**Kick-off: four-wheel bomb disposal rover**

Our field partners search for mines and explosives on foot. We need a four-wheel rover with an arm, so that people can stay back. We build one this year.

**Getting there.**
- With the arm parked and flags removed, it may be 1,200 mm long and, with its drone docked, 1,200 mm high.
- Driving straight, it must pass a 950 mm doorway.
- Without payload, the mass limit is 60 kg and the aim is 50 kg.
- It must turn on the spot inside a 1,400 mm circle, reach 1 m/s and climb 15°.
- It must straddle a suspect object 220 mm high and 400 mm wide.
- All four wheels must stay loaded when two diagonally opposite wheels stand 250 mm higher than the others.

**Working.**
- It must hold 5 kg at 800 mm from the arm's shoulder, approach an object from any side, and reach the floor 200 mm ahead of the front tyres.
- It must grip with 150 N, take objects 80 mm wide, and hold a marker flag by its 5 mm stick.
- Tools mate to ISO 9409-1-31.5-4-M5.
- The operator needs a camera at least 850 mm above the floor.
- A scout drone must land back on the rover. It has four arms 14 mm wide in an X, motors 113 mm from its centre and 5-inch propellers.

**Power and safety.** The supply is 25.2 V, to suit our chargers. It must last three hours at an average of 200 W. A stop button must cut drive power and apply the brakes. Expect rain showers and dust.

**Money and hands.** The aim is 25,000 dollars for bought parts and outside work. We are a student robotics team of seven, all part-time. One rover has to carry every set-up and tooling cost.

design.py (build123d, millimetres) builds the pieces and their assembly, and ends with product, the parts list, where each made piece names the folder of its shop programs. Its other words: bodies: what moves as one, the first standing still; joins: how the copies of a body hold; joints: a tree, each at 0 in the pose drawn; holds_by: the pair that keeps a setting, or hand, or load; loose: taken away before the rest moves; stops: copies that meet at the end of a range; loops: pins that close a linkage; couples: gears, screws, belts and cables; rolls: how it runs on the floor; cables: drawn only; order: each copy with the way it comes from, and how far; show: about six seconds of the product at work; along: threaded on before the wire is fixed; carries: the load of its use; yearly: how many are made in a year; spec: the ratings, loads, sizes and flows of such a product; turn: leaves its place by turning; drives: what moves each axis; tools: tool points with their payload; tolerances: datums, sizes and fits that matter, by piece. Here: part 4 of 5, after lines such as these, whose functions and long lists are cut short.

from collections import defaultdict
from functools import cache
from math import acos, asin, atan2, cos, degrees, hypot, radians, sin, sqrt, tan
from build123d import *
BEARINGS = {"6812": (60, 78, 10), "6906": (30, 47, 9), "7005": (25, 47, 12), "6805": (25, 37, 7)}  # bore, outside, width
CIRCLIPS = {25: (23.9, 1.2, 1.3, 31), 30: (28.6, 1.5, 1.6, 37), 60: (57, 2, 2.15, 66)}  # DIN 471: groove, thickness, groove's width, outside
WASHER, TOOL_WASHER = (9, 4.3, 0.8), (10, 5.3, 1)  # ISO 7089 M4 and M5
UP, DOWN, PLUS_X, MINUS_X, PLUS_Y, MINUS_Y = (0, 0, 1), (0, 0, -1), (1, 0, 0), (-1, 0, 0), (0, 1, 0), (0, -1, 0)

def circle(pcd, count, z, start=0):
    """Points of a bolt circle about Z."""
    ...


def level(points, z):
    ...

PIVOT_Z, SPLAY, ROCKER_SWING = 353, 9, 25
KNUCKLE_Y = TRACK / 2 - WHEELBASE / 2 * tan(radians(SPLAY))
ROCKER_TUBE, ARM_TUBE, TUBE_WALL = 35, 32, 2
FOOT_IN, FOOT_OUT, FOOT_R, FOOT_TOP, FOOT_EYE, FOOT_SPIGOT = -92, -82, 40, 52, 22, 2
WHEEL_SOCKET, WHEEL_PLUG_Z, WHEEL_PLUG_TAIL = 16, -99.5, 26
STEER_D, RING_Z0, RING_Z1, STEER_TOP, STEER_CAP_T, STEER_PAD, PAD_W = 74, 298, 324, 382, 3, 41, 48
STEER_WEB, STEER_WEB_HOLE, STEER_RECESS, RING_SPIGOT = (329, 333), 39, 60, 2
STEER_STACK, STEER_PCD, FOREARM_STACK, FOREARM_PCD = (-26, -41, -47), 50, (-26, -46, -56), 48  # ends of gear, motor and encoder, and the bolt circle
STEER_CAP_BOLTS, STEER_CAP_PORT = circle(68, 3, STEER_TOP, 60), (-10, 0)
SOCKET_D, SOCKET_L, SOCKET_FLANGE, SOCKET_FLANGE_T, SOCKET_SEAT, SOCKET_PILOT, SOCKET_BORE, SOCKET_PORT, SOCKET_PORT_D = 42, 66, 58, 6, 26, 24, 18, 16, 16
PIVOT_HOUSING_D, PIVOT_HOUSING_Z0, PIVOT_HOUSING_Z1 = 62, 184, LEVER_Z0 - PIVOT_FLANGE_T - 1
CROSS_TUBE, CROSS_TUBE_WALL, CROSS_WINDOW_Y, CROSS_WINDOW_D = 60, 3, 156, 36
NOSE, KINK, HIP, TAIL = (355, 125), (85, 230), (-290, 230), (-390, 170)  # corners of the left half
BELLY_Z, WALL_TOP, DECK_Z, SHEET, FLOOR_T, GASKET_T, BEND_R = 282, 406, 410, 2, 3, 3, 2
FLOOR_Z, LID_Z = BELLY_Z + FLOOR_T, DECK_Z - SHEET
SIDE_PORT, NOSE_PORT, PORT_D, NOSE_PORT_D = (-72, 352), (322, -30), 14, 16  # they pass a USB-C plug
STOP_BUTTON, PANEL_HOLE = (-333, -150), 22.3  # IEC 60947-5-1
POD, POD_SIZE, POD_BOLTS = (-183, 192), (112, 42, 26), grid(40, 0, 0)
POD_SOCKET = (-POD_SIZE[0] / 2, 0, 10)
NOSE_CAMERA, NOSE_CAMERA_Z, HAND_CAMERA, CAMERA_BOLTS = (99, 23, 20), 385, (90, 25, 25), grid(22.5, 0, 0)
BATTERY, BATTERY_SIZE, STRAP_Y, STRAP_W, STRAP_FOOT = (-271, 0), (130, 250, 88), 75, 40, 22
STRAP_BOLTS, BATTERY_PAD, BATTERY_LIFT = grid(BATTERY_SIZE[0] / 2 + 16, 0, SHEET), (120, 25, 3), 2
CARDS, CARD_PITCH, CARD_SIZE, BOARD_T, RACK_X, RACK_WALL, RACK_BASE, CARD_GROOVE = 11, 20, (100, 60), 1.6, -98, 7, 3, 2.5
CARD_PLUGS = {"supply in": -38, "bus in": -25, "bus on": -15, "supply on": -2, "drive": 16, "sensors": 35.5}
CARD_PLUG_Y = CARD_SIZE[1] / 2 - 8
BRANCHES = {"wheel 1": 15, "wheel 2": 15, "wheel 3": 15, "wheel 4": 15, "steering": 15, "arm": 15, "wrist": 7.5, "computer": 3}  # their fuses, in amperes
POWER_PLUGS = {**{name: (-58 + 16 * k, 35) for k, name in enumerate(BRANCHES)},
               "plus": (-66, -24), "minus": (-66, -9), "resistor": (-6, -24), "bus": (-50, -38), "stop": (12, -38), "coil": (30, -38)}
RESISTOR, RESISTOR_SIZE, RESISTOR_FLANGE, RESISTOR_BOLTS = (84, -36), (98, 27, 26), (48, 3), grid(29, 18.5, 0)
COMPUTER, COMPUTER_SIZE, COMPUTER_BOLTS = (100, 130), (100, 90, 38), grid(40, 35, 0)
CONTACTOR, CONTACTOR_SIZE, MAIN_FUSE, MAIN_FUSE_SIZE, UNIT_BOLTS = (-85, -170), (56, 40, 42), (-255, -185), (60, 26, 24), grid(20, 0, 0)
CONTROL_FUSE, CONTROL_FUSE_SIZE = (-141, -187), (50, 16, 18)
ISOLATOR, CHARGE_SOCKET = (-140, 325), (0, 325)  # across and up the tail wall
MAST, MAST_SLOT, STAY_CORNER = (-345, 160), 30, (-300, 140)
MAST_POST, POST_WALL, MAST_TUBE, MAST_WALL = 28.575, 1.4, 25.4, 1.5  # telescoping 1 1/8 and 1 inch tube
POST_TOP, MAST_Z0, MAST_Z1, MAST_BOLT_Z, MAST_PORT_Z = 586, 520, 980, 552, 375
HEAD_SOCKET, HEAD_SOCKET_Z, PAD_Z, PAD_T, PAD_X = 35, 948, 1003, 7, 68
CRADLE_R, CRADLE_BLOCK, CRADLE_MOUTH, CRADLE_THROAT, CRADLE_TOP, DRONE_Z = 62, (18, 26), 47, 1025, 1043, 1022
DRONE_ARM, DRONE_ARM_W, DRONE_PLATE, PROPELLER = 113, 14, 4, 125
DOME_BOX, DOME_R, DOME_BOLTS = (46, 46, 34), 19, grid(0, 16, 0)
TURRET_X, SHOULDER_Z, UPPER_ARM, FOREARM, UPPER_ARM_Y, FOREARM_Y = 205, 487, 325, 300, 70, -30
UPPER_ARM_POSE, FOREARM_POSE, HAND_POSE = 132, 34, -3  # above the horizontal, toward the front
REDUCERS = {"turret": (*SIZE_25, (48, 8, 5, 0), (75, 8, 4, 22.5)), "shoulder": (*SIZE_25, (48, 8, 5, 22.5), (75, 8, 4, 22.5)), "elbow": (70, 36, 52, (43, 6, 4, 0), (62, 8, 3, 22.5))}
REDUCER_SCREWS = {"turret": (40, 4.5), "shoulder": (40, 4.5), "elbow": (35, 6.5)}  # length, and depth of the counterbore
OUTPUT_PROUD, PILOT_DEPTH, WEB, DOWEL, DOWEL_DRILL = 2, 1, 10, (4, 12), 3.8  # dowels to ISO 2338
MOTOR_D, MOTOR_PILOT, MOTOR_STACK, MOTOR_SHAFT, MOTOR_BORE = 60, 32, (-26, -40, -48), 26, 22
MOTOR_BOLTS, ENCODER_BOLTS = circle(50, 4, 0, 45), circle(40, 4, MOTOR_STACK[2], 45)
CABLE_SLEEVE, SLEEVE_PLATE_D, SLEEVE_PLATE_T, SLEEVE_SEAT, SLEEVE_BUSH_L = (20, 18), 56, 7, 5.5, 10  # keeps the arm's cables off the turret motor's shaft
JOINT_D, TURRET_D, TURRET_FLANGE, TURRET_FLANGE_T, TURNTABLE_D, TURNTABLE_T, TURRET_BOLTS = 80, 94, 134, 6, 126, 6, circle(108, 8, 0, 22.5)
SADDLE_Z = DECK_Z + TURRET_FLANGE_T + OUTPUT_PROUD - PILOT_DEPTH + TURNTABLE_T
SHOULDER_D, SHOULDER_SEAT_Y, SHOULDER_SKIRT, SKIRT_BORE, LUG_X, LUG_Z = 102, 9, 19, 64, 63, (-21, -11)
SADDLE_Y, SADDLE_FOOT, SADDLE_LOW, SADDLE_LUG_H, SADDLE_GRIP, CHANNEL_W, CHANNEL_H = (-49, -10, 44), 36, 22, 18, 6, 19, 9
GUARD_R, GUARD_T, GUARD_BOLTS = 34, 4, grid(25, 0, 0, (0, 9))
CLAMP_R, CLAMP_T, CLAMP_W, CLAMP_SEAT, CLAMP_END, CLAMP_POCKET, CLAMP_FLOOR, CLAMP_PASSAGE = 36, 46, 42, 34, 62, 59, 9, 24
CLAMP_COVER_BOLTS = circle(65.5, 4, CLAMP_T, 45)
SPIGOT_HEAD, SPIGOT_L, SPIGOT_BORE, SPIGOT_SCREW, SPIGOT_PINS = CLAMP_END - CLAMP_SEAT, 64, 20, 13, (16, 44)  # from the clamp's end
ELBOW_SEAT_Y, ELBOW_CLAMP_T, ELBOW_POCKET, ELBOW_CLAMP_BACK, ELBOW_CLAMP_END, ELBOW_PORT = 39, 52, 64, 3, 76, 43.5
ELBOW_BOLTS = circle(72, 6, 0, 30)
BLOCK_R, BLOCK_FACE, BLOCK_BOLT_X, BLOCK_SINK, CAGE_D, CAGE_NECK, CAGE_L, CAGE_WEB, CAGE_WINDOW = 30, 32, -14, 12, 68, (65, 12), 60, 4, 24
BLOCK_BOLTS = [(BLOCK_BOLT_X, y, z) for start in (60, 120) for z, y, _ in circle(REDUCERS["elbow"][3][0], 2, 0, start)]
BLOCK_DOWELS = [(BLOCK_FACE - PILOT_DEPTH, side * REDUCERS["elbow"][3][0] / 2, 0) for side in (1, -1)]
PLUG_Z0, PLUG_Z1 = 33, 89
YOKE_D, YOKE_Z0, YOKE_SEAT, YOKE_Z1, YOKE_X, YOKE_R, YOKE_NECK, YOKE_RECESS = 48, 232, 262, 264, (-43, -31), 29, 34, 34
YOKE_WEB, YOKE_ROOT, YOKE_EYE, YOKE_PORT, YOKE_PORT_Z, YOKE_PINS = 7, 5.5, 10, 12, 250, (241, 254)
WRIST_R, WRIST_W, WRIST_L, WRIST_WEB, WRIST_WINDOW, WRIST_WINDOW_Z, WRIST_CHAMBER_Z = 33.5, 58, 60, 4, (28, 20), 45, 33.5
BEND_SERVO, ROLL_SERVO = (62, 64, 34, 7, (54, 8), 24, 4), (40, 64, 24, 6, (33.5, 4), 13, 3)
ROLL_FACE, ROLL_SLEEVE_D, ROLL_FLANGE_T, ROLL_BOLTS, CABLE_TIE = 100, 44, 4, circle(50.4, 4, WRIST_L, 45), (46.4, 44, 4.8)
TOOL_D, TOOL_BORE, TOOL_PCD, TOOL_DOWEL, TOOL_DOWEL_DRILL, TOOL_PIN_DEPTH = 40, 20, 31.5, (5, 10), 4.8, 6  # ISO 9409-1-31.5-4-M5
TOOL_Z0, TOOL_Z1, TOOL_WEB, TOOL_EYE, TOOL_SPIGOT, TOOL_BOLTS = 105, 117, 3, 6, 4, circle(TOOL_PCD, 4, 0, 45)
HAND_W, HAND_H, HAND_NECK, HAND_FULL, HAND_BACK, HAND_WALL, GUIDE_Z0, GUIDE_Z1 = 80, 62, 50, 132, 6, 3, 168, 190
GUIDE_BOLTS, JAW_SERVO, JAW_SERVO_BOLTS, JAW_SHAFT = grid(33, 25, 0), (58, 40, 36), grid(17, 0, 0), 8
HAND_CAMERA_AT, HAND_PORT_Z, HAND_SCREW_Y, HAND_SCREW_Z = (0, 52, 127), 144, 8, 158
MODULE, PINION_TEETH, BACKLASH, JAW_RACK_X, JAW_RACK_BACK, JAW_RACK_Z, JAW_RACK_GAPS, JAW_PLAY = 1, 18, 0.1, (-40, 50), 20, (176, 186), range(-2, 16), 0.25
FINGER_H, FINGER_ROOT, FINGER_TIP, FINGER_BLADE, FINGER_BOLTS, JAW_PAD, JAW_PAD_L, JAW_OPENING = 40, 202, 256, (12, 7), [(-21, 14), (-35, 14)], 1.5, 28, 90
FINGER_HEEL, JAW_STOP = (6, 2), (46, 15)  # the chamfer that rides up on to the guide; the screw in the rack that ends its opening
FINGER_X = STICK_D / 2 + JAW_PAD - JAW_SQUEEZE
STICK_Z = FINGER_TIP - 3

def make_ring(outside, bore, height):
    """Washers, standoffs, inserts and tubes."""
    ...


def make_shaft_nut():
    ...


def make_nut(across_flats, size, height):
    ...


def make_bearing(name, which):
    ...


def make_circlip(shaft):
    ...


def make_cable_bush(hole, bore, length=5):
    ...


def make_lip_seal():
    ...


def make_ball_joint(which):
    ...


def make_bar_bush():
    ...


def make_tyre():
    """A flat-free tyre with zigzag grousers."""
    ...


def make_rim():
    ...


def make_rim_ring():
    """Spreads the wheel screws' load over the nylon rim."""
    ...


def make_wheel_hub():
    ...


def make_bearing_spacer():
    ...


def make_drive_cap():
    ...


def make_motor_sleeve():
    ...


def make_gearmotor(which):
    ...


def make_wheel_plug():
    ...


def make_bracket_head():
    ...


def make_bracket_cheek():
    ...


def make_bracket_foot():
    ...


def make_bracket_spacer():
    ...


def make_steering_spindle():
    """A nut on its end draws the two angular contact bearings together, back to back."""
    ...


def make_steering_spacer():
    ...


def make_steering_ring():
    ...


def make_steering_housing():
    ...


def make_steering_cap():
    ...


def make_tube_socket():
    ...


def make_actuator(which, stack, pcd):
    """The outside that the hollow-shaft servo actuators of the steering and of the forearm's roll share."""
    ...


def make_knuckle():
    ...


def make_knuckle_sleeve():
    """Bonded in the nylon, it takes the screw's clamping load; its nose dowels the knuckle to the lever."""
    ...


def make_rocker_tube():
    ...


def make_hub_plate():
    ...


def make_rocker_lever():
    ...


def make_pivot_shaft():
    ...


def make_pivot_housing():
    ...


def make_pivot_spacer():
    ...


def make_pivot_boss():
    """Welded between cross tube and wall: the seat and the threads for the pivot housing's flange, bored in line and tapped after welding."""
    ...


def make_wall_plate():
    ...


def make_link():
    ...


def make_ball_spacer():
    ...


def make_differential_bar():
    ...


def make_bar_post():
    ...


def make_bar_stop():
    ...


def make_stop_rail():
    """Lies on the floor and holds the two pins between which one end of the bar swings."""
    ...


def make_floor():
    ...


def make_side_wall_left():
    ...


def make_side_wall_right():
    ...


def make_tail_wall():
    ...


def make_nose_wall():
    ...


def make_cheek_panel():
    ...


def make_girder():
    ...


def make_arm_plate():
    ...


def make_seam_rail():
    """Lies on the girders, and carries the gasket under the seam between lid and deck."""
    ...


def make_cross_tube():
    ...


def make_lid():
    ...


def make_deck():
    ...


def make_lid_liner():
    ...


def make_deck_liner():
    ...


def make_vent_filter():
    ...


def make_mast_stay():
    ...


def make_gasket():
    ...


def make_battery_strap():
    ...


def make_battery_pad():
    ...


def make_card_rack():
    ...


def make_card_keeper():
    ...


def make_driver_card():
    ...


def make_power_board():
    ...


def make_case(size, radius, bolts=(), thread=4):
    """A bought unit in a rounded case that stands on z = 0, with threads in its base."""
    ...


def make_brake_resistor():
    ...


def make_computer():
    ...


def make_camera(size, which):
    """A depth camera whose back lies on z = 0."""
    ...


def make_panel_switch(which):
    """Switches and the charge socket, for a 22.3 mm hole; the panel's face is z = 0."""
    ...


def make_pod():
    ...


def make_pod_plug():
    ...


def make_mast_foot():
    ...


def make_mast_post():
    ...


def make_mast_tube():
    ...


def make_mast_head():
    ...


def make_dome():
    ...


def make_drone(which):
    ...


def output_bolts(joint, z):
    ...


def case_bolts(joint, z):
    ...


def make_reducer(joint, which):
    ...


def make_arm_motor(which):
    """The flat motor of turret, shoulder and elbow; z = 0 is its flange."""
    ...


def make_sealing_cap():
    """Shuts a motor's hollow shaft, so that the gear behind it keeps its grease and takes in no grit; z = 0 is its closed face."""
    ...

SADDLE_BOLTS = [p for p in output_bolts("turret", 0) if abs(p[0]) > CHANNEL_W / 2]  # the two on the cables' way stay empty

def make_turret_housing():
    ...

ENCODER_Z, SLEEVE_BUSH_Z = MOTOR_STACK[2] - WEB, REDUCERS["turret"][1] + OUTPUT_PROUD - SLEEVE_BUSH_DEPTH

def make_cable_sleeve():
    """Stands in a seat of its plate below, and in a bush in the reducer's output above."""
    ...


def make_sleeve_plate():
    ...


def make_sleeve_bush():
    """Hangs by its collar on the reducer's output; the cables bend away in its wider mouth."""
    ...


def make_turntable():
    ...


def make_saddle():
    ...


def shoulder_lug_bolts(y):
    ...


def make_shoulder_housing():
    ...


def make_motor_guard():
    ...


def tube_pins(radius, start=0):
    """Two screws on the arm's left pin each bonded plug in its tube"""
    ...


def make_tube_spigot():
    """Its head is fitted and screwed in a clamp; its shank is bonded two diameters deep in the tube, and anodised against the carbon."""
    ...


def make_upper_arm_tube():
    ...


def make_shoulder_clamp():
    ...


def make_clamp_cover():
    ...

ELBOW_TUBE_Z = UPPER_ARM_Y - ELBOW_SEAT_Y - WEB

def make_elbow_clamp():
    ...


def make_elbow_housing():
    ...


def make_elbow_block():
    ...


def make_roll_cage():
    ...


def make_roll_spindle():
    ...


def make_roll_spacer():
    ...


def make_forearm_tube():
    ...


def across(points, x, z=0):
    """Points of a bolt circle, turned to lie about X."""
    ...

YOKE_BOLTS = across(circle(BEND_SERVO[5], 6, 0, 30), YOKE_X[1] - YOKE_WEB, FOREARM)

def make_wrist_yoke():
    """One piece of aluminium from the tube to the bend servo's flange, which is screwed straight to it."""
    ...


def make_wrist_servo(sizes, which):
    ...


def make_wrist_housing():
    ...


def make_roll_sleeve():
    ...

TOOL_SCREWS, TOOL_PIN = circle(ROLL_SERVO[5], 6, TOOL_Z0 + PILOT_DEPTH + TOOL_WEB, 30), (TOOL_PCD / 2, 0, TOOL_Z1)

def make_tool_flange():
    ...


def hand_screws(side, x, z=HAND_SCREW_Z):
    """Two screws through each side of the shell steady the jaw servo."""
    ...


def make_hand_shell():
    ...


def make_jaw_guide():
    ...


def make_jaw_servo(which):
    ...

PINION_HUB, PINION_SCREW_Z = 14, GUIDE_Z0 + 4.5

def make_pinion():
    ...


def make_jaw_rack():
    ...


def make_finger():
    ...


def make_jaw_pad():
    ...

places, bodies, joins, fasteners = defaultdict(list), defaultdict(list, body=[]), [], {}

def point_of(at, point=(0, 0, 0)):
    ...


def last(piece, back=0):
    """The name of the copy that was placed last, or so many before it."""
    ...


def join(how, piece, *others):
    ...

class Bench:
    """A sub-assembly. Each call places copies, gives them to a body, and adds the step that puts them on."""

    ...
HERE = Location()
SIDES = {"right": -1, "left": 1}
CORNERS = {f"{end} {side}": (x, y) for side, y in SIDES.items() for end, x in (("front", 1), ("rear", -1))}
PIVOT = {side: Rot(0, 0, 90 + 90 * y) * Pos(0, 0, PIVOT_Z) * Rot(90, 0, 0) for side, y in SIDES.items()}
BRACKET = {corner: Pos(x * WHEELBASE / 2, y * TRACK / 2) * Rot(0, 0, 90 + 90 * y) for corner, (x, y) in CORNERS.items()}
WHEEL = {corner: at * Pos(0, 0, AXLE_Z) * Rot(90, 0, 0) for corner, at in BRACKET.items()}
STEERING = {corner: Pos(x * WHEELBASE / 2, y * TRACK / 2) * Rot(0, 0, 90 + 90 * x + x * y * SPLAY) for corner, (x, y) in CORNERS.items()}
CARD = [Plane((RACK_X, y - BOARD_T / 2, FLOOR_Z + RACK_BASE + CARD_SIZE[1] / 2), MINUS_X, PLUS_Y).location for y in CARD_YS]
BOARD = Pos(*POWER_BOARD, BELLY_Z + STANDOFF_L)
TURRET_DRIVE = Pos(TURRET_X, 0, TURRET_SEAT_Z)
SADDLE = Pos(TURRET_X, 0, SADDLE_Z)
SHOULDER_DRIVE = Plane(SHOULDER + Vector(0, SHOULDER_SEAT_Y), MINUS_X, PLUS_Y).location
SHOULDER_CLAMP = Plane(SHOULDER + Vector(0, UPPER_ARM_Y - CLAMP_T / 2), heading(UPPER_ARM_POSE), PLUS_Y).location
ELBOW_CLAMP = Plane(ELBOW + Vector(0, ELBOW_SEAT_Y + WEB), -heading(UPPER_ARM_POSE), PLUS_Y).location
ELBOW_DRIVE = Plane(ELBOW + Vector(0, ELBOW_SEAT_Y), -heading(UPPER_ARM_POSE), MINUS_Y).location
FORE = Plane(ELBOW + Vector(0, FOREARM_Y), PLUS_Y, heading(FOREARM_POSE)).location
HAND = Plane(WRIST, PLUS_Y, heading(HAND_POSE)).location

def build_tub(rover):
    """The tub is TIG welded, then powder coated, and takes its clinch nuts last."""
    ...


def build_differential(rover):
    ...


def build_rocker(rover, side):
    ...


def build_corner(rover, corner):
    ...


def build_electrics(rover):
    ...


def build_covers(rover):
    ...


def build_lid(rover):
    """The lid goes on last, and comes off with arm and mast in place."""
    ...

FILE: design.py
def build_mast(rover):
    at, mast = Pos(*MAST), Bench("mast")
    pad = at * Pos(PAD_X, 0, PAD_Z)
    mast.put({"Mast head": "body"}, at)
    mast.put({"Dome camera": "body", "Dome": "body"}, pad * Rot(180, 0, 0))
    places["Dome"][-1] *= Pos(0, 0, DOME_BOX[2])
    mast.screws("Button screw", 3, 12, "body", pad, UP, level(DOME_BOLTS, PAD_T))
    mast.put({"Mast tube": "body"}, at, DOWN)
    join("glue", "Mast tube", "Mast head")
    rover.take(mast, at, UP, 90)
    rover.screws("Button screw", 4, 35, "body", at, PLUS_Y, [(0, MAST_POST / 2, MAST_BOLT_Z)])
    rover.each("Lock nut", "body", at, MINUS_Y, [(0, -MAST_POST / 2, MAST_BOLT_Z)])
    drone = at * Pos(PAD_X, 0, DRONE_Z)
    rover.put({"Drone frame": "body", "Drone battery": "body"}, drone)
    for k, spot in enumerate(circle(2 * DRONE_ARM, 4, 0, 45)):
        for piece in ("Drone motor", "Drone propeller"):
            places[piece].append(drone * Pos(*spot) * Rot(0, 0, 90 * k + 90))
            bodies["body"].append(last(piece))
            rover.steps[-1]["put"].append(last(piece))
    join("rests", "Drone frame", "Mast head")


def build_drive(bench, name, at, fixed, moving, output_turn, rating):
    """A motor behind the housing's web, and a strain-wave reducer in front of it."""
    rotor, (_, length, _, _, (_, _, thread, _)), (screw, sink) = f"{name} rotor", REDUCERS[name], REDUCER_SCREWS[name]
    bench.put({"Motor stator": fixed, "Motor rotor": rotor, "Motor brake": fixed, "Motor encoder": fixed}, at * Pos(0, 0, -WEB), DOWN)
    if name != "turret":  # there the cable sleeve and its bush shut the gear off
        bench.put({"Sealing cap": rotor}, at * Pos(0, 0, ENCODER_Z + 1), DOWN, 15)
        join("press", "Sealing cap", "Motor rotor")
    bench.screws("Countersunk screw", 4, 16, fixed, at, UP, MOTOR_BOLTS)
    reducer = f"{name.capitalize()} reducer"
    bench.put({f"{reducer} case": fixed, f"{reducer} flexspline": moving, f"{reducer} wave generator": rotor}, at)
    places[f"{reducer} flexspline"][-1] *= Rot(0, 0, output_turn)
    join("glue", f"{reducer} wave generator", "Motor rotor")  # the flat drives it; retaining compound keeps it against the flat's end
    bench.screws("Cap screw", thread, screw, fixed, at, UP, case_bolts(name, length - sink))
    ratio, rated, peak, speed = rating
    drives.append({"joint": name, "by": [last("Motor stator"), last("Motor rotor")], "rated": rated, "peak": peak, "speed": speed, "brake": True})
    couples.append({"follows": rotor, "drive": name, "ratio": -ratio, "between": [last(f"{reducer} wave generator"), last(f"{reducer} flexspline")], "unit": True})


def build_hand():
    hand, jaws = Bench("hand"), Bench("jaws")
    hand.put({"Hand shell": "hand"}, HAND)
    hand.each("Threaded insert", "hand", HAND, UP, level(GUIDE_BOLTS, GUIDE_Z0), press_in="Hand shell")
    hand.put({"Tool dowel": "hand"}, HAND * Pos(*TOOL_PIN) * Pos(0, 0, -TOOL_DOWEL[1] / 2), DOWN, 15)
    join("glue", "Tool dowel", "Hand shell")
    camera = HAND * Pos(*HAND_CAMERA_AT)
    hand.put({"Hand camera": "hand", "Hand camera window": "hand"}, camera)
    hand.screws("Button screw", 3, 10, "hand", camera, DOWN, level(CAMERA_BOLTS, -5))
    jaws.put({"Jaw guide": "hand"}, HAND)
    for side, turn in (("right", 0), ("left", 180)):
        jaws.put({"Jaw rack": f"jaw {side}"}, HAND * Rot(0, 0, turn), MINUS_X, 100)
        jaws.screws("Cap screw", 3, 6, f"jaw {side}", HAND * Rot(0, 0, turn), UP, level([JAW_STOP], JAW_RACK_Z[1]))
    servo, at = Bench("jaw servo with its pinion"), HAND * Rot(0, 0, 90)
    servo.put({"Jaw servo": "hand", "Jaw servo shaft": "pinion"}, HAND * Pos(0, 0, GUIDE_Z0))
    places["Jaw servo shaft"][-1] = at * Pos(0, 0, GUIDE_Z0)
    servo.put({"Pinion": "pinion"}, at)
    servo.screws("Set screw", 3, 4, "pinion", at, MINUS_X, [(-JAW_SHAFT / 2 - 4, 0, PINION_SCREW_Z)])
    jaws.take(servo, HAND, DOWN, 30)
    jaws.screws("Cap screw", 3, 12, "hand", HAND, UP, level(JAW_SERVO_BOLTS, GUIDE_Z1 - 16))
    return hand, jaws


def build_arm(rover):
    base = Bench("turret drive")
    base.put({"Turret housing": "body"}, TURRET_DRIVE)
    build_drive(base, "turret", TURRET_DRIVE, "body", "turret", 0, (100, 47, 65, 30))  # the motor sets the peak; the output bearing takes 156 N m of tilt
    base.put({"Sleeve bush": "turret"}, TURRET_DRIVE * Pos(0, 0, SLEEVE_BUSH_Z))
    join("press", "Sleeve bush", "Turret reducer flexspline")
    sleeve, below = Bench("cable sleeve"), TURRET_DRIVE * Pos(0, 0, ENCODER_Z)
    sleeve.put({"Sleeve plate": "body"}, below)
    sleeve.put({"Cable sleeve": "body"}, TURRET_DRIVE)
    join("glue", "Cable sleeve", "Sleeve plate")
    base.take(sleeve, below, DOWN, 110)
    base.screws("Button screw", 3, 12, "body", below, DOWN, level(ENCODER_BOLTS, -SLEEVE_PLATE_T))
    rover.take(base, HERE, UP, 100)
    rover.screws("Countersunk screw", 6, 16, "body", TURRET_DRIVE, UP, level(TURRET_BOLTS, REDUCERS["turret"][1]))
    rover.put({"Turntable": "turret"}, SADDLE * Pos(0, 0, -TURNTABLE_T))
    rover.put({"Saddle": "turret"}, SADDLE)
    rover.screws("Cap screw", 5, 20, "turret", SADDLE, UP, level(SADDLE_BOLTS, SADDLE_GRIP))

    shoulder = Bench("shoulder drive")
    shoulder.put({"Shoulder housing": "turret"}, SHOULDER_DRIVE)
    build_drive(shoulder, "shoulder", SHOULDER_DRIVE, "turret", "upper arm", 180 - UPPER_ARM_POSE, (160, 73, 123, 20))  # 47 N m at 2000 rpm in is 73 N m at this joint's 533 rpm, for the same life
    rover.take(shoulder, HERE, UP, 60)
    rover.screws("Cap screw", 5, 20, "turret", SHOULDER_DRIVE, PLUS_Y, shoulder_lug_bolts(LUG_Z[1]))
    guard, motor = SADDLE * Plane.XZ.offset(-SADDLE_Y[0]).location, SHOULDER_DRIVE * Pos(0, 0, -WEB)
    rover.put({"Motor guard": "turret"}, guard)
    rover.screws("Button screw", 4, 12, "turret", guard, UP, level(GUARD_BOLTS, GUARD_T))
    rover.screws("Button screw", 3, 8, "turret", motor, DOWN, level(ENCODER_BOLTS, MOTOR_STACK[2] - GUARD_T))

    upper = Bench("upper arm")  # bonded with epoxy in a jig
    ends = {"Shoulder clamp": (SHOULDER_CLAMP, (CLAMP_END, 0, CLAMP_T / 2)), "Elbow clamp": (ELBOW_CLAMP, (ELBOW_CLAMP_END, 0, ELBOW_TUBE_Z))}
    for clamp, (at, end) in ends.items():
        spigot = at * Plane(end, UP, PLUS_X).location
        if clamp == "Shoulder clamp":
            upper.put({"Upper arm tube": "upper arm"}, spigot)
        upper.put({"Tube spigot": "upper arm"}, spigot, DOWN, 80)
        join("glue", "Tube spigot", "Upper arm tube")
        upper.screws("Button screw", 3, 6, "upper arm", spigot, PLUS_X, tube_pins(ARM_TUBE / 2))
        upper.put({clamp: "upper arm"}, at, MINUS_X)
        join("glue", "Tube spigot", clamp)
        for side in (1, -1):
            upper.screws("Button screw", 4, 10, "upper arm", spigot, (0, side, 0), [(0, side * CLAMP_W / 2, -SPIGOT_SCREW)])
    rover.take(upper, HERE, PLUS_Y, 30)
    rover.screws("Cap screw", 5, 18, "upper arm", SHOULDER_CLAMP, UP, output_bolts("shoulder", CLAMP_FLOOR))
    rover.put({"Clamp cover": "upper arm"}, SHOULDER_CLAMP * Pos(0, 0, CLAMP_T))
    rover.screws("Button screw", 3, 8, "upper arm", SHOULDER_CLAMP, UP, level(CLAMP_COVER_BOLTS, CLAMP_T + SHEET))
    rover.each("Cover bush", "upper arm", SHOULDER_CLAMP, UP, [(0, 0, CLAMP_T + SHEET)], 10, "Clamp cover")

    elbow = Bench("elbow drive")
    elbow.put({"Elbow housing": "upper arm"}, ELBOW_DRIVE)
    build_drive(elbow, "elbow", ELBOW_DRIVE, "upper arm", "elbow", FOREARM_POSE - UPPER_ARM_POSE + 180, (160, 40, 92, 30))
    rover.take(elbow, ELBOW_DRIVE, UP, 70)
    rover.screws("Cap screw", 3, 55, "upper arm", ELBOW_CLAMP, UP, level(ELBOW_BOLTS, ELBOW_CLAMP_T - ELBOW_CLAMP_BACK))

    roll = Bench("roll drive")
    roll.put({"Elbow block": "elbow"}, FORE)
    roll.each("Dowel", "elbow", FORE, PLUS_X, [(x - DOWEL[1] / 2, y, z) for x, y, z in BLOCK_DOWELS], press_in="Elbow block")
    roll.bearing("6805", "forearm", "elbow", FORE * Pos(0, 0, -BLOCK_R), DOWN, "Elbow block")
    roll.put({"Roll spacer": "forearm"}, FORE * Pos(0, 0, -BLOCK_R), UP, 70)
    roll.bearing("6805", "forearm", "elbow", FORE * Pos(0, 0, BLOCK_R - BEARINGS["6805"][2]), UP, "Elbow block")
    roll.put({"Roll spindle": "forearm"}, FORE, UP, 80)
    roll.put({"Circlip 25": "forearm"}, FORE * Pos(0, 0, -BLOCK_R - CIRCLIPS[25][1]), DOWN, 10)
    roll.put({"Roll cage": "elbow"}, FORE, DOWN)
    roll.put({"Forearm gear": "elbow", "Forearm shaft": "forearm", "Forearm motor": "elbow", "Forearm driver": "elbow"}, FORE * Pos(0, 0, -BLOCK_R - CAGE_WEB), DOWN, 90)
    join("glue", "Forearm shaft", "Roll spindle")  # retaining compound fills the play of the hexagon
    drives.append({"joint": "forearm roll", "by": [last("Forearm motor"), last("Forearm shaft")], "rated": 16, "peak": 37, "speed": 60, "brake": True})
    roll.screws("Cap screw", 4, 60, "elbow", FORE, UP, circle(FOREARM_PCD, 4, BLOCK_R - BLOCK_SINK))
    roll.put({"Forearm tube": "forearm"}, FORE * Pos(0, 0, PLUG_Z0))
    roll.put({"Wrist yoke": "forearm"}, FORE)
    join("glue", "Forearm tube", "Roll spindle", "Wrist yoke")
    roll.screws("Button screw", 3, 6, "forearm", FORE, PLUS_X, tube_pins(ARM_TUBE / 2, PLUG_Z0))
    roll.screws("Button screw", 4, 10, "forearm", FORE, PLUS_X, [(YOKE_D / 2, 0, z) for z in YOKE_PINS])
    roll.each("Yoke bush", "forearm", FORE, MINUS_X, [(YOKE_X[1] - YOKE_WEB, 0, FOREARM)], 15, "Wrist yoke")
    rover.take(roll, FORE, MINUS_X, 30)
    rover.screws("Cap screw", 4, 55, "elbow", FORE, MINUS_X, BLOCK_BOLTS)

    wrist, face = Bench("wrist"), WRIST_WEB - WRIST_W / 2
    wrist.put({"Wrist housing": "wrist"}, HAND)
    wrist.put({"Bend servo": "wrist", "Bend servo flange": "forearm"}, HAND * Plane((face, 0, 0), UP, MINUS_X).location, DOWN, 80)
    places["Bend servo flange"][-1] = FORE * Plane((face, 0, FOREARM), UP, MINUS_X).location
    wrist.screws("Countersunk screw", 3, 10, "wrist", HAND, MINUS_X, across(circle(*BEND_SERVO[4], 0), -WRIST_W / 2))
    nose = Bench("hand's roll drive")
    nose.put({"Roll sleeve": "wrist"}, HAND)
    nose.put({"Roll servo": "wrist", "Roll servo flange": "hand"}, HAND * Pos(0, 0, ROLL_FACE), DOWN, 70)
    nose.screws("Countersunk screw", 3, 10, "wrist", HAND, UP, circle(*ROLL_SERVO[4], ROLL_FACE + WRIST_WEB))
    wrist.take(nose, HAND, UP, 30)
    wrist.screws("Cap screw", 3, 10, "wrist", HAND, UP, level(ROLL_BOLTS, WRIST_L + ROLL_FLANGE_T))
    wrist.put({"Cable tie": "wrist"}, HAND * Pos(0, 0, WRIST_L + 2 * ROLL_FLANGE_T), in_place="tied")
    join("tie", "Cable tie", "Roll sleeve")
    wrist.put({"Tool flange": "hand"}, HAND)
    wrist.screws("Cap screw", 3, 10, "hand", HAND, UP, TOOL_SCREWS)
    rover.take(wrist, HAND, PLUS_X, 30)
    rover.screws("Cap screw", 4, 14, "forearm", FORE, MINUS_X, YOKE_BOLTS)

    hand, jaws = build_hand()
    rover.take(hand, HAND, UP, 20)
    rover.each("Tool washer", "hand", HAND, UP, level(TOOL_BOLTS, TOOL_Z1 + HAND_BACK), 60)
    rover.screws("Button screw", 5, 16, "hand", HAND, UP, level(TOOL_BOLTS, TOOL_Z1 + HAND_BACK + TOOL_WASHER[2]))
    rover.take(jaws, HAND, UP, 50)
    rover.screws("Cap screw", 4, 20, "hand", HAND, UP, level(GUIDE_BOLTS, GUIDE_Z1 - 8))
    for side in (1, -1):
        rover.screws("Button screw", 3, 16, "hand", HAND, (side, 0, 0), hand_screws(side, HAND_W / 2))
    for side, turn in (("right", 0), ("left", 180)):
        at, finger = HAND * Rot(0, 0, turn), Bench(f"finger {side}")
        finger.put({"Finger": f"jaw {side}"}, at)
        finger.put({"Jaw pad": f"jaw {side}"}, at * Plane((-FINGER_X, 0, FINGER_TIP - JAW_PAD_L / 2), PLUS_Y, PLUS_X).location)
        join("glue", "Jaw pad", "Finger")
        rover.take(finger, at, UP, 20)
        rover.each("Washer", f"jaw {side}", at, UP, level(FINGER_BOLTS, FINGER_ROOT), 60)
        rover.screws("Cap screw", 4, 25, f"jaw {side}", at, UP, level(FINGER_BOLTS, FINGER_ROOT + WASHER[2]))
    flag = HAND * Plane((0, -FINGER_H / 2, STICK_Z), (1, 0, 1), PLUS_Y).location
    rover.put({"Flag stick": "flag", "Flag": "flag"}, flag)


rover, drives, couples = Bench("rover"), [], []
build_tub(rover)
build_differential(rover)
for side in SIDES:
    build_rocker(rover, side)
for corner in CORNERS:
    build_corner(rover, corner)
build_electrics(rover)
build_covers(rover)
build_arm(rover)
build_mast(rover)
build_lid(rover)


# ================================================================ wiring
BLACK, GREY, RED = "black rubber", "light grey plastic", "red plastic"
LANE, HIGH_LANE, LOW_LANE, PORT_X = 394, 401, 292, STEER_PAD + SOCKET_PORT
MOTOR_LEAD, STEER_LEAD, SUPPLY_LEAD, WRIST_LEAD, USB_LEAD, BUS_LEAD = 7, 5, 6, 5, 4, 3  # diameters
IN_SLEEVE = {"shoulder": (0, -5.2), "elbow": (4.2, 1.2), "wrist": (-6.2, -0.8), "camera": (-1.7, 4.5)}  # where each cable lies in the turret's sleeve


def cable(d, finish, *runs):
    """A cable through corner points. Each run: a body, a frame, and points in that frame.
    A point's fourth number is the radius of the bend there; without one it is just over three diameters."""
    corners = [(body, Vector(point_of(at, p[:3])), p[3] if len(p) > 3 else 3.1 * d) for body, at, *points in runs for p in points]
    ways = [(b[1] - a[1]).normalized() for a, b in zip(corners, corners[1:])]
    through = [(*corners[0][:2], ways[0])]
    for (body, p, radius), before, after in zip(corners[1:], ways, ways[1:]):
        lead = radius * tan(acos(min(before.dot(after), 1)) / 2)
        through += [(body, p - before * lead, before), (body, p + after * lead, after)] if lead > 1 else [(body, p, after)]
    through.append((*corners[-1][:2], ways[-1]))
    apart = [b for a, b in zip([None] + through, through) if not a or (b[1] - a[1]).length > 1]
    return {"d": d, "finish": finish, "through": [[body, [round(v, 2) for v in p], [round(v, 4) for v in way]] for body, p, way in apart]}


def at_card(k, plug, d, lane):
    """From the lane above the rack down to a card's plug."""
    x, y, z = point_of(CARD[k], (CARD_PLUGS[plug], CARD_PLUG_Y, BOARD_T + d / 2))
    return (x, y, lane), (x, y, z)


def at_board(plug, d, lane=LANE):
    """From a lane above the power board down to one of its plugs."""
    x, y, z = point_of(BOARD, (*POWER_PLUGS[plug], BOARD_T + d / 2))
    return (x, y, lane), (x, y, z)


def corner_cables(k, corner):
    side = corner.split()[1]
    rocker, bracket, (end, y) = f"rocker {side}", f"bracket {corner}", CORNERS[corner]
    ahead = -end * y  # the corner's side of the pivot's frame

    def inboard(across, up, card, d, x, lane):
        window = y * (CROSS_WINDOW_Y - 4 * end)
        return ((rocker, PIVOT[side], (across * ahead, up, KNUCKLE_Y), (across * ahead, up, PIVOT_HOUSING_Z1)), ("body", PIVOT[side], (across * ahead, up, abs(window))),
                ("body", HERE, (x, window, PIVOT_Z + up), (x, window, lane), *at_card(card, "drive", d, lane)))

    wheel = cable(MOTOR_LEAD, GREY, (bracket, WHEEL[corner], (0, WHEEL_PLUG_TAIL, WHEEL_PLUG_Z)), (bracket, BRACKET[corner], (0, 97, 172), (0, 97, 245, 40), (0, 122, 312)),
                  (rocker, STEERING[corner], (PORT_X + 45, -90 * ahead, 310, 30), (PORT_X, 0, 305), (PORT_X, 0, PIVOT_Z - 3)), *inboard(3.7, -3, k, MOTOR_LEAD, -64, LANE))
    steer = cable(STEER_LEAD, BLACK, (rocker, STEERING[corner], (*STEER_CAP_PORT, STEER_WEB[1] - STEER_STACK[2]), (*STEER_CAP_PORT, 400), (PORT_X, 0, 400), (PORT_X, 0, PIVOT_Z + 3.6)),
                  *inboard(2.8, 3.6, k + 4, STEER_LEAD, -52, HIGH_LANE))
    return wheel, steer


def from_card(card, y):
    """From a card over the cross tube, and down to the floor."""
    return (*at_card(card, "drive", MOTOR_LEAD, LANE)[::-1], (-50, y, LANE), (60, y, LANE), (60, y, LOW_LANE))

def up_the_turret(name, *start):
    x, y = IN_SLEEVE[name]
    return ("body", HERE, *start, (TURRET_X + x, y, LOW_LANE), (TURRET_X + x, y, 335)), ("turret", HERE, (TURRET_X + x, y, 400))


def up_the_arm(name):
    x, y = IN_SLEEVE[name]
    return (("turret", SADDLE, (x, y, 4.5), (x, 60, 4.5), (x, 122, 4.5), (x, 122, SHOULDER_Z - SADDLE_Z)), ("upper arm", SHOULDER_CLAMP, (0, x, CLAMP_T / 2), (CLAMP_END, x, CLAMP_T / 2)))


def out_at_the_elbow(name):
    y = -IN_SLEEVE[name][0]
    return "upper arm", ELBOW_CLAMP, (ELBOW_CLAMP_END + SPIGOT_L, y, ELBOW_TUBE_Z + 1.5), (ELBOW_PORT, y, ELBOW_TUBE_Z + 1.5), (ELBOW_PORT, y, -22)


J4_BACK, J5_BACK = -BLOCK_R - CAGE_WEB + FOREARM_STACK[2], WRIST_WEB - WRIST_W / 2 + BEND_SERVO[1]
COMPUTER_TOP, FUSE_TOP, CONTROL_FUSE_TOP = (FLOOR_Z + size[2] for size in (COMPUTER_SIZE, MAIN_FUSE_SIZE, CONTROL_FUSE_SIZE))
BATTERY_TOP = FLOOR_Z + BATTERY_LIFT + BATTERY_SIZE[2]
# Rails:
#   25.2 V (29.4 V full), 60 A fuse, 10 mm2: battery (own protection and thermistor), main fuse, isolator, contactor, power board.
#   Fused on the power board, each on its own XT30 plug (15 A, 30 A peak) and 2 x 1.5 mm2: each wheel's card 15 A (cards 1 to 4; 7.4 A rated, 17 A peak),
#   steering 15 A (cards 5 to 8; 4 x 2.5 A), arm 15 A (cards 9 to 11; 3 x 3 A, as their motors run at under a third of their speed). The wrist's drives 7.5 A (4.6 A rated).
#   From the battery's side of the contactor, through the 5 A control fuse: computer 3 A, stop loop 1 A.
#   RUN, 25.2 V behind the stop button: the contactor's coil, each card's gate drivers and brake switch, and the enable input of the wrist's four drives.
#   So the button cuts the supply, shuts every bridge and drops every brake by wire, even while the motors feed the rail. The cards report RUN to the computer.
#   Above 31.4 V the power board switches the brake resistor on: 210 W, against 150 W that a 15 degree slope gives back.
#   The charge socket leads to the charge input of the battery's protection board.
#   5 V on each card for its controller, Hall sensors and RS-422 encoder; the computer takes 25.2 V and feeds cameras, modem and receiver, each over its own USB lead.
# Each wheel (motor, brake, Hall sensors), turret, shoulder and elbow (motor, brake, encoder) has one card and one 7 mm cable of 3 x 1 mm2 and eight thin cores;
# each steering actuator (motor, encoder) has one card and a 5 mm cable. They end in an MR30 plug (15 A, 30 A peak) and a JST GH plug, which pass a 16 mm hole one after the other.
# Forearm roll, wrist bend, hand roll and jaws carry their own drivers, and hang one after the other on the wrist's lead: 25.2 V, RUN and CAN.
# CAN is one line with 120 ohm at each end: jaw servo, the wrist's drives, power board, cards 1 to 11, computer. The drone has its own battery and no lead to the rover.
cables = [
    *[c for k, corner in enumerate(CORNERS) for c in corner_cables(k, corner)],
    # Turret, shoulder, elbow
    cable(MOTOR_LEAD, BLACK, ("body", HERE, *from_card(8, 44)[:3], (85, 44, LANE), (125, 0, 356), (TURRET_X - MOTOR_D / 2, 0, 356))),
    cable(MOTOR_LEAD, BLACK, *up_the_turret("shoulder", *from_card(9, 20)), ("turret", SADDLE, (*IN_SLEEVE["shoulder"], -2), (0, -17, 20), (0, -17, SHOULDER_Z - SADDLE_Z - MOTOR_D / 2))),
    cable(MOTOR_LEAD, BLACK, *up_the_turret("elbow", *from_card(10, 32)), *up_the_arm("elbow"), ("upper arm", ELBOW_CLAMP, (MOTOR_D / 2, -IN_SLEEVE["elbow"][0], ELBOW_TUBE_Z))),
    # The wrist's lead, from drive to drive
    cable(WRIST_LEAD, GREY, *up_the_turret("wrist", *at_board("wrist", WRIST_LEAD, 335)[::-1], (136, -55, 335), (150, -8, LOW_LANE)), *up_the_arm("wrist"), out_at_the_elbow("wrist"),
          ("elbow", FORE, (-10, -70, -20, 30), (0, -70, J4_BACK - 42, 30), (0, -16, J4_BACK - 42), (0, -16, J4_BACK))),
    cable(4, GREY, ("elbow", FORE, (0, 25, J4_BACK), (0, 25, J4_BACK - 22), (0, 0, J4_BACK - 22), (0, 0, J4_BACK)),
          ("forearm", FORE, (0, 0, 100), (0, 0, YOKE_PORT_Z), (0, -42, YOKE_PORT_Z), (-60, -42, FOREARM - 32), (-60, 0, FOREARM), (YOKE_X[0], 0, FOREARM)),
          ("wrist", HAND, (J5_BACK, 0, 0), (J5_BACK + 16, 0, 0), (J5_BACK + 16, 0, -26), (J5_BACK, 0, -26))),
    cable(4, BLACK, ("wrist", HAND, (J5_BACK, 0, 18), (J5_BACK + 16, 0, 18), (J5_BACK + 16, 0, 47), (ROLL_SERVO[0] / 2, 0, 47))),
    cable(4, RED, ("wrist", HAND, (-ROLL_SERVO[0] / 2, 0, 47), (-44, 0, 47), (-44, -50, 47)),
          ("hand", HAND, (-10, -75, 95, 25), (-62, -40, HAND_PORT_Z, 20), (-62, 0, HAND_PORT_Z), (-JAW_SERVO[0] / 2, 0, HAND_PORT_Z))),
    # The hand camera's USB lead: outside along the forearm's left, with a slack loop at each joint; those under elbow and wrist take up a half turn each way
    cable(USB_LEAD, BLACK, *up_the_turret("camera", (115, COMPUTER[1] - COMPUTER_SIZE[1] / 2, 312), (115, 52, 312), (150, 16, LOW_LANE)), *up_the_arm("camera"), out_at_the_elbow("camera"),
          ("elbow", FORE, (40, -75, 10), (40, -80, -45, 18), (0, -92, -45, 18)), ("forearm", FORE, (10, -50, 115, 30), (19, 0, 165, 30), (19, 0, 205, 30), (55, 30, 255, 30)),
          ("wrist", HAND, (44, 52, 10, 30), (38, 22, 58), (24, 12, 84), (30, -40, 88, 18)), ("hand", HAND, (70, -35, 105, 18), (62, HAND_CAMERA_AT[1], 140), (HAND_CAMERA[0] / 2, HAND_CAMERA_AT[1], 140))),
    # Supply: battery, main fuse, isolator, contactor, power board, and back
    cable(6, RED, ("body", HERE, (-235, -112, BATTERY_TOP), (-235, -112, 395), (-235, MAIN_FUSE[1], 395), (-235, MAIN_FUSE[1], FUSE_TOP))),
    cable(6, RED, ("body", HERE, (-275, MAIN_FUSE[1], FUSE_TOP), (-275, MAIN_FUSE[1], ISOLATOR[1] + 5), (-320, ISOLATOR[0], ISOLATOR[1] + 5), (TAIL[0] + 38, ISOLATOR[0], ISOLATOR[1] + 5))),
    cable(6, RED, ("body", HERE, (TAIL[0] + 38, ISOLATOR[0], ISOLATOR[1] - 5), (-220, ISOLATOR[0], ISOLATOR[1] - 5), (-170, CONTACTOR[1], 310), (CONTACTOR[0] - CONTACTOR_SIZE[0] / 2, CONTACTOR[1], 310))),
    cable(6, RED, ("body", HERE, (CONTACTOR[0] + CONTACTOR_SIZE[0] / 2, -160, 305), (-20, -160, 305), at_board("plus", 6)[1])),
    cable(6, BLACK, ("body", HERE, (-215, -BATTERY_SIZE[1] / 2, 300), (-215, -144, 300), (10, -144, 300), at_board("minus", 6)[1])),
    cable(4, BLACK, ("body", HERE, *at_board("resistor", 4, 326)[::-1], (104, -50, 326), (104, RESISTOR[1], FLOOR_Z + RESISTOR_SIZE[2]))),
    # Charging, and the control supply from the battery's side of the contactor
    cable(4, BLACK, ("body", HERE, (TAIL[0] + 38, *CHARGE_SOCKET), (-339.5, *CHARGE_SOCKET), (-339.5, 0, 395), (-310, 0, 395), (-310, 0, BATTERY_TOP))),
    cable(3, RED, ("body", HERE, (CONTACTOR[0] - CONTACTOR_SIZE[0] / 2, -184, 318), (-126, -184, 318), (-126, -184, CONTROL_FUSE_TOP))),
    cable(3, RED, ("body", HERE, (-156, CONTROL_FUSE[1], CONTROL_FUSE_TOP), (-156, CONTROL_FUSE[1], 316), (-130, -197, 316), (75, -197, 316), *at_board("coil", 3, 316))),
    # Stop button and the contactor's coil
    cable(4, BLACK, ("body", HERE, (*STOP_BUTTON, DECK_Z - 38), (*STOP_BUTTON, 350), (-290, -208, 330), (20, -208, 314), *at_board("stop", 4, 314))),
    cable(3, BLACK, ("body", HERE, (CONTACTOR[0] + CONTACTOR_SIZE[0] / 2, -182, 308), (60, -196, 308), *at_board("coil", 3, 308))),
    # Branches to the cards; supply, and CAN with RUN, from card to card
    *[cable(SUPPLY_LEAD, RED, ("body", HERE, *at_board(branch, SUPPLY_LEAD)[::-1], (20, -112 + 7 * k, LANE), *at_card(card, "supply in", SUPPLY_LEAD, LANE + 4)))
      for k, (card, branch) in enumerate(zip((0, 1, 2, 3, 4, 8), BRANCHES))],
    *[cable(SUPPLY_LEAD, RED, ("body", HERE, *at_card(k, "supply on", SUPPLY_LEAD, 376)[::-1], *at_card(k + 1, "supply in", SUPPLY_LEAD, 376))) for k in range(4, CARDS - 1) if k != 7],
    cable(BUS_LEAD, GREY, ("body", HERE, *at_board("bus", BUS_LEAD, 388)[::-1], *at_card(0, "bus in", BUS_LEAD, 388))),
    *[cable(BUS_LEAD, GREY, ("body", HERE, *at_card(k, "bus on", BUS_LEAD, 362)[::-1], *at_card(k + 1, "bus in", BUS_LEAD, 362))) for k in range(CARDS - 1)],
    # The drone's own battery lead
    cable(3, RED, ("body", Pos(*MAST) * Pos(PAD_X, 0, DRONE_Z), (-36, 0, 42), (-55, 0, 42), (-55, 0, 14), (-18, 0, 14))),
    # Computer: CAN, supply, nose camera, mast camera, modem and receiver
    cable(BUS_LEAD, GREY, ("body", HERE, *at_card(CARDS - 1, "bus on", BUS_LEAD, 388)[::-1], (60, 112, 388), (60, 112, COMPUTER_TOP))),
    cable(4, BLACK, ("body", HERE, *at_board("computer", 4, 318)[::-1], (141, -82, 318), (141, COMPUTER[1] - COMPUTER_SIZE[1] / 2, 318))),
    cable(4, BLACK, ("body", HERE, (NOSE[0] + 10, -38, NOSE_CAMERA_Z - NOSE_CAMERA[1] / 2), (NOSE[0] + 10, -38, 318), (NOSE_PORT[0] + 11, NOSE_PORT[1], 318), (NOSE_PORT[0] - 16, NOSE_PORT[1], 370),
                     (305, 100, 370), (190, 120, 305), (COMPUTER[0] + COMPUTER_SIZE[0] / 2, 120, 305))),
    cable(4, BLACK, ("body", Pos(*MAST), (PAD_X - DOME_BOX[0] / 2, 0, PAD_Z - 11), (-5, 0, PAD_Z - 11), (-5, 0, MAST_PORT_Z), (60, 0, MAST_PORT_Z)),
          ("body", HERE, (-70, 185, LANE), (70, 166, LANE), (70, 166, COMPUTER_TOP))),
    *[cable(3, BLACK, ("body", HERE, (POD[0] + POD_SOCKET[0] - 22, y * POD[1], 420), (-284, y * POD[1], 420), (-284, y * 238, 416), (-262, y * 238, 394), (-110, y * 238, 398), (SIDE_PORT[0], y * 244, 384),
                       (SIDE_PORT[0], y * 244, SIDE_PORT[1]), (SIDE_PORT[0], y * 196, SIDE_PORT[1]), (SIDE_PORT[0], y * 196, 401), (-50, 148, 401), (88 + 8 * y, 148, 401), (88 + 8 * y, 148, COMPUTER_TOP))) for y in (-1, 1)],
]

if __name__ == "__main__":
    assembly = Compound(children=[
        *[at * make_floor() for at in places["Floor"]],  # Floor
        *[at * make_girder() for at in places["Girder"]],  # Girder
        *[at * make_cross_tube() for at in places["Cross tube"]],  # Cross tube
        *[at * make_arm_plate() for at in places["Arm plate"]],  # Arm plate
        *[at * make_side_wall_right() for at in places["Side wall right"]],  # Side wall right
        *[at * make_side_wall_left() for at in places["Side wall left"]],  # Side wall left
        *[at * make_tail_wall() for at in places["Tail wall"]],  # Tail wall
        *[at * make_nose_wall() for at in places["Nose wall"]],  # Nose wall
        *[at * make_cheek_panel() for at in places["Cheek panel"]],  # Cheek panel
        *[at * make_deck() for at in places["Deck"]],  # Deck
        *[at * make_lid() for at in places["Lid"]],  # Lid
        *[at * make_lid_liner() for at in places["Lid liner"]],  # Lid liner
        *[at * make_gasket() for at in places["Gasket"]],  # Gasket
        *[at * make_mast_stay() for at in places["Mast stay"]],  # Mast stay
        *[at * make_deck_liner() for at in places["Deck liner"]],  # Deck liner
        *[at * make_vent_filter() for at in places["Vent filter"]],  # Vent filter
        *[at * make_battery_pad() for at in places["Battery pad"]],  # Battery pad
        *[at * make_stop_rail() for at in places["Stop rail"]],  # Stop rail
        *[at * make_bar_post() for at in places["Bar post"]],  # Bar post
        *[at * make_differential_bar() for at in places["Differential bar"]],  # Differential bar
        *[at * make_bar_stop() for at in places["Bar stop"]],  # Bar stop
        *[at * make_wall_plate() for at in places["Wall plate"]],  # Wall plate
        *[at * make_pivot_housing() for at in places["Pivot housing"]],  # Pivot housing
        *[at * make_pivot_shaft() for at in places["Pivot shaft"]],  # Pivot shaft
        *[at * make_rocker_lever() for at in places["Rocker lever"]],  # Rocker lever
        *[at * make_knuckle() for at in places["Knuckle"]],  # Knuckle
        *[at * make_hub_plate() for at in places["Hub plate"]],  # Hub plate
        *[at * make_link() for at in places["Link"]],  # Link
        *[at * make_ball_spacer() for at in places["Ball spacer"]],  # Ball spacer
        *[at * make_tube_socket() for at in places["Tube socket"]],  # Tube socket
        *[at * make_steering_housing() for at in places["Steering housing"]],  # Steering housing
        *[at * make_steering_cap() for at in places["Steering cap"]],  # Steering cap
        *[at * make_steering_ring() for at in places["Steering ring"]],  # Steering ring
        *[at * make_steering_spindle() for at in places["Steering spindle"]],  # Steering spindle
        *[at * make_bracket_head() for at in places["Bracket head"]],  # Bracket head
        *[at * make_bracket_cheek() for at in places["Bracket cheek"]],  # Bracket cheek
        *[at * make_bracket_foot() for at in places["Bracket foot"]],  # Bracket foot
        *[at * make_bracket_spacer() for at in places["Bracket spacer"]],  # Bracket spacer
        *[at * make_motor_sleeve() for at in places["Motor sleeve"]],  # Motor sleeve
        *[at * make_wheel_hub() for at in places["Wheel hub"]],  # Wheel hub
        *[at * make_bearing_spacer() for at in places["Bearing spacer"]],  # Bearing spacer
        *[at * make_drive_cap() for at in places["Drive cap"]],  # Drive cap
        *[at * make_rim() for at in places["Rim"]],  # Rim
        *[at * make_rim_ring() for at in places["Rim ring"]],  # Rim ring
        *[at * make_tyre() for at in places["Tyre"]],  # Tyre
        *[at * make_battery_strap() for at in places["Battery strap"]],  # Battery strap
        *[at * make_card_rack() for at in places["Card rack"]],  # Card rack
        *[at * make_card_keeper() for at in places["Card keeper"]],  # Card keeper
        *[at * make_driver_card() for at in places["Driver card"]],  # Driver card
        *[at * make_power_board() for at in places["Power board"]],  # Power board
        *[at * make_mast_foot() for at in places["Mast foot"]],  # Mast foot
        *[at * make_mast_post() for at in places["Mast post"]],  # Mast post
        *[at * make_mast_tube() for at in places["Mast tube"]],  # Mast tube
        *[at * make_mast_head() for at in places["Mast head"]],  # Mast head
        *[at * make_turret_housing() for at in places["Turret housing"]],  # Turret housing
        *[at * make_cable_sleeve() for at in places["Cable sleeve"]],  # Cable sleeve
        *[at * make_sleeve_plate() for at in places["Sleeve plate"]],  # Sleeve plate
        *[at * make_turntable() for at in places["Turntable"]],  # Turntable
        *[at * make_saddle() for at in places["Saddle"]],  # Saddle
        *[at * make_shoulder_housing() for at in places["Shoulder housing"]],  # Shoulder housing
        *[at * make_motor_guard() for at in places["Motor guard"]],  # Motor guard
        *[at * make_shoulder_clamp() for at in places["Shoulder clamp"]],  # Shoulder clamp
        *[at * make_clamp_cover() for at in places["Clamp cover"]],  # Clamp cover
        *[at * make_elbow_clamp() for at in places["Elbow clamp"]],  # Elbow clamp
        *[at * make_elbow_housing() for at in places["Elbow housing"]],  # Elbow housing
        *[at * make_elbow_block() for at in places["Elbow block"]],  # Elbow block
        *[at * make_roll_cage() for at in places["Roll cage"]],  # Roll cage
        *[at * make_roll_spindle() for at in places["Roll spindle"]],  # Roll spindle
        *[at * make_wrist_yoke() for at in places["Wrist yoke"]],  # Wrist yoke
        *[at * make_wrist_housing() for at in places["Wrist housing"]],  # Wrist housing
        *[at * make_roll_sleeve() for at in places["Roll sleeve"]],  # Roll sleeve
        *[at * make_tool_flange() for at in places["Tool flange"]],  # Tool flange
        *[at * make_hand_shell() for at in places["Hand shell"]],  # Hand shell
        *[at * make_jaw_guide() for at in places["Jaw guide"]],  # Jaw guide
        *[at * make_pinion() for at in places["Pinion"]],  # Pinion
        *[at * make_jaw_rack() for at in places["Jaw rack"]],  # Jaw rack
        *[at * make_finger() for at in places["Finger"]],  # Finger
        *[at * make_jaw_pad() for at in places["Jaw pad"]],  # Jaw pad
        *[at * make_pivot_boss() for at in places["Pivot boss"]],  # Pivot boss
        *[at * make_seam_rail() for at in places["Seam rail"]],  # Seam rail
        *[at * make_pivot_spacer() for at in places["Pivot spacer"]],  # Pivot spacer
        *[at * make_knuckle_sleeve() for at in places["Knuckle sleeve"]],  # Knuckle sleeve
        *[at * make_steering_spacer() for at in places["Steering spacer"]],  # Steering spacer
        *[at * make_sleeve_bush() for at in places["Sleeve bush"]],  # Sleeve bush
        *[at * make_tube_spigot() for at in places["Tube spigot"]],  # Tube spigot
        *[at * make_roll_spacer() for at in places["Roll spacer"]],  # Roll spacer
        *[at * make_rocker_tube() for at in places["Rocker tube"]],  # Rocker tube
        *[at * make_upper_arm_tube() for at in places["Upper arm tube"]],  # Upper arm tube
        *[at * make_forearm_tube() for at in places["Forearm tube"]],  # Forearm tube
        *[at * make_bearing("7005", "inner") for at in places["Bearing 7005 inner ring"]],  # Bearing 7005 inner ring
        *[at * make_bearing("7005", "outer") for at in places["Bearing 7005 outer ring"]],  # Bearing 7005 outer ring
        *[at * make_bearing("6906", "inner") for at in places["Bearing 6906 inner ring"]],  # Bearing 6906 inner ring
        *[at * make_bearing("6906", "outer") for at in places["Bearing 6906 outer ring"]],  # Bearing 6906 outer ring
        *[at * make_bearing("6805", "inner") for at in places["Bearing 6805 inner ring"]],  # Bearing 6805 inner ring
        *[at * make_bearing("6805", "outer") for at in places["Bearing 6805 outer ring"]],  # Bearing 6805 outer ring
        *[at * make_bearing("6812", "inner") for at in places["Bearing 6812 inner ring"]],  # Bearing 6812 inner ring
        *[at * make_bearing("6812", "outer") for at in places["Bearing 6812 outer ring"]],  # Bearing 6812 outer ring
        *[at * make_circlip(25) for at in places["Circlip 25"]],  # Circlip 25
        *[at * make_circlip(30) for at in places["Circlip 30"]],  # Circlip 30
        *[at * make_circlip(60) for at in places["Circlip 60"]],  # Circlip 60
        *[at * make_shaft_nut() for at in places["Shaft nut"]],  # Shaft nut
        *[at * make_lip_seal() for at in places["Lip seal"]],  # Lip seal
        *[at * make_ball_joint("inner") for at in places["Link bearing ball"]],  # Link bearing ball
        *[at * make_ball_joint("outer") for at in places["Link bearing ring"]],  # Link bearing ring
        *[at * make_cable_bush(PORT_D, 3.4) for at in places["Wall bush"]],  # Wall bush
        *[at * make_cable_bush(YOKE_EYE, YOKE_EYE - 3) for at in places["Yoke bush"]],  # Yoke bush
        *[at * make_cable_bush(SOCKET_PORT_D, STEER_LEAD + 0.4, 4) for at in places["Cap grommet"]],  # Cap grommet
        *[at * make_cable_bush(FOOT_EYE, WHEEL_SOCKET - 0.5) for at in places["Eye grommet"]],  # Eye grommet
        *[at * make_cable_bush(SOCKET_PORT_D, SOCKET_PORT_D - 3) for at in places["Socket bush"]],  # Socket bush
        *[at * make_cable_bush(NOSE_PORT_D, NOSE_PORT_D - 3) for at in places["Chin bush"]],  # Chin bush
        *[at * make_cable_bush(CLAMP_PASSAGE, CLAMP_PASSAGE - 3) for at in places["Cover bush"]],  # Cover bush
        *[at * make_ring(*CABLE_TIE) for at in places["Cable tie"]],  # Cable tie
        *[at * make_bar_bush() for at in places["Bar bush"]],  # Bar bush
        *[at * make_gearmotor("gearhead") for at in places["Wheel gearhead"]],  # Wheel gearhead
        *[at * make_gearmotor("shaft") for at in places["Wheel shaft"]],  # Wheel shaft
        *[at * make_gearmotor("motor") for at in places["Wheel motor"]],  # Wheel motor
        *[at * make_gearmotor("brake") for at in places["Wheel brake"]],  # Wheel brake
        *[at * make_wheel_plug() for at in places["Wheel plug"]],  # Wheel plug
        *[at * make_actuator("gear", STEER_STACK, STEER_PCD) for at in places["Actuator gear"]],  # Actuator gear
        *[at * make_actuator("shaft", STEER_STACK, STEER_PCD) for at in places["Actuator shaft"]],  # Actuator shaft
        *[at * make_actuator("motor", STEER_STACK, STEER_PCD) for at in places["Actuator motor"]],  # Actuator motor
        *[at * make_actuator("encoder", STEER_STACK, STEER_PCD) for at in places["Actuator encoder"]],  # Actuator encoder
        *[at * make_actuator("gear", FOREARM_STACK, FOREARM_PCD) for at in places["Forearm gear"]],  # Forearm gear
        *[at * make_actuator("shaft", FOREARM_STACK, FOREARM_PCD) for at in places["Forearm shaft"]],  # Forearm shaft
        *[at * make_actuator("motor", FOREARM_STACK, FOREARM_PCD) for at in places["Forearm motor"]],  # Forearm motor
        *[at * make_actuator("encoder", FOREARM_STACK, FOREARM_PCD) for at in places["Forearm driver"]],  # Forearm driver
        *[at * make_arm_motor("stator") for at in places["Motor stator"]],  # Motor stator
        *[at * make_arm_motor("rotor") for at in places["Motor rotor"]],  # Motor rotor
        *[at * make_arm_motor("brake") for at in places["Motor brake"]],  # Motor brake
        *[at * make_arm_motor("encoder") for at in places["Motor encoder"]],  # Motor encoder
        *[at * make_sealing_cap() for at in places["Sealing cap"]],  # Sealing cap
        *[at * make_reducer("turret", "case") for at in places["Turret reducer case"]],  # Turret reducer case
        *[at * make_reducer("turret", "flexspline") for at in places["Turret reducer flexspline"]],  # Turret reducer flexspline
        *[at * make_reducer("turret", "wave generator") for at in places["Turret reducer wave generator"]],  # Turret reducer wave generator
        *[at * make_reducer("shoulder", "case") for at in places["Shoulder reducer case"]],  # Shoulder reducer case
        *[at * make_reducer("shoulder", "flexspline") for at in places["Shoulder reducer flexspline"]],  # Shoulder reducer flexspline
        *[at * make_reducer("shoulder", "wave generator") for at in places["Shoulder reducer wave generator"]],  # Shoulder reducer wave generator
        *[at * make_reducer("elbow", "case") for at in places["Elbow reducer case"]],  # Elbow reducer case
        *[at * make_reducer("elbow", "flexspline") for at in places["Elbow reducer flexspline"]],  # Elbow reducer flexspline
        *[at * make_reducer("elbow", "wave generator") for at in places["Elbow reducer wave generator"]],  # Elbow reducer wave generator
        *[at * make_wrist_servo(BEND_SERVO, "case") for at in places["Bend servo"]],  # Bend servo
        *[at * make_wrist_servo(BEND_SERVO, "flange") for at in places["Bend servo flange"]],  # Bend servo flange
        *[at * make_wrist_servo(ROLL_SERVO, "case") for at in places["Roll servo"]],  # Roll servo
        *[at * make_wrist_servo(ROLL_SERVO, "flange") for at in places["Roll servo flange"]],  # Roll servo flange
        *[at * make_jaw_servo("case") for at in places["Jaw servo"]],  # Jaw servo
        *[at * make_jaw_servo("shaft") for at in places["Jaw servo shaft"]],  # Jaw servo shaft
        *[at * make_case(BATTERY_SIZE, 4) for at in places["Battery"]],  # Battery
        *[at * make_computer() for at in places["Computer"]],  # Computer
        *[at * make_case(CONTACTOR_SIZE, 5, tuple(UNIT_BOLTS)) for at in places["Contactor"]],  # Contactor
        *[at * make_case(MAIN_FUSE_SIZE, 4, tuple(UNIT_BOLTS)) for at in places["Main fuse"]],  # Main fuse
        *[at * make_case(CONTROL_FUSE_SIZE, 4, tuple(UNIT_BOLTS)) for at in places["Control fuse"]],  # Control fuse
        *[at * make_brake_resistor() for at in places["Brake resistor"]],  # Brake resistor
        *[at * make_panel_switch("socket") for at in places["Charge socket"]],  # Charge socket
        *[at * make_panel_switch("isolator") for at in places["Isolator"]],  # Isolator
        *[at * make_panel_switch("stop") for at in places["Stop button"]],  # Stop button
        *[at * make_nut(28, 22, 4) for at in places["Panel nut"]],  # Panel nut
        *[at * make_pod() for at in places["Radio modem"]],  # Radio modem
        *[at * make_pod() for at in places["Satellite receiver"]],  # Satellite receiver
        *[at * make_pod_plug() for at in places["Pod plug"]],  # Pod plug
        *[at * make_camera(NOSE_CAMERA, "body") for at in places["Nose camera"]],  # Nose camera
        *[at * make_camera(NOSE_CAMERA, "window") for at in places["Nose camera window"]],  # Nose camera window
        *[at * make_camera(HAND_CAMERA, "body") for at in places["Hand camera"]],  # Hand camera
        *[at * make_camera(HAND_CAMERA, "window") for at in places["Hand camera window"]],  # Hand camera window
        *[at * make_case(DOME_BOX, 6, tuple(DOME_BOLTS), 3) for at in places["Dome camera"]],  # Dome camera
        *[at * make_dome() for at in places["Dome"]],  # Dome
        *[at * make_drone("frame") for at in places["Drone frame"]],  # Drone frame
        *[at * make_drone("battery") for at in places["Drone battery"]],  # Drone battery
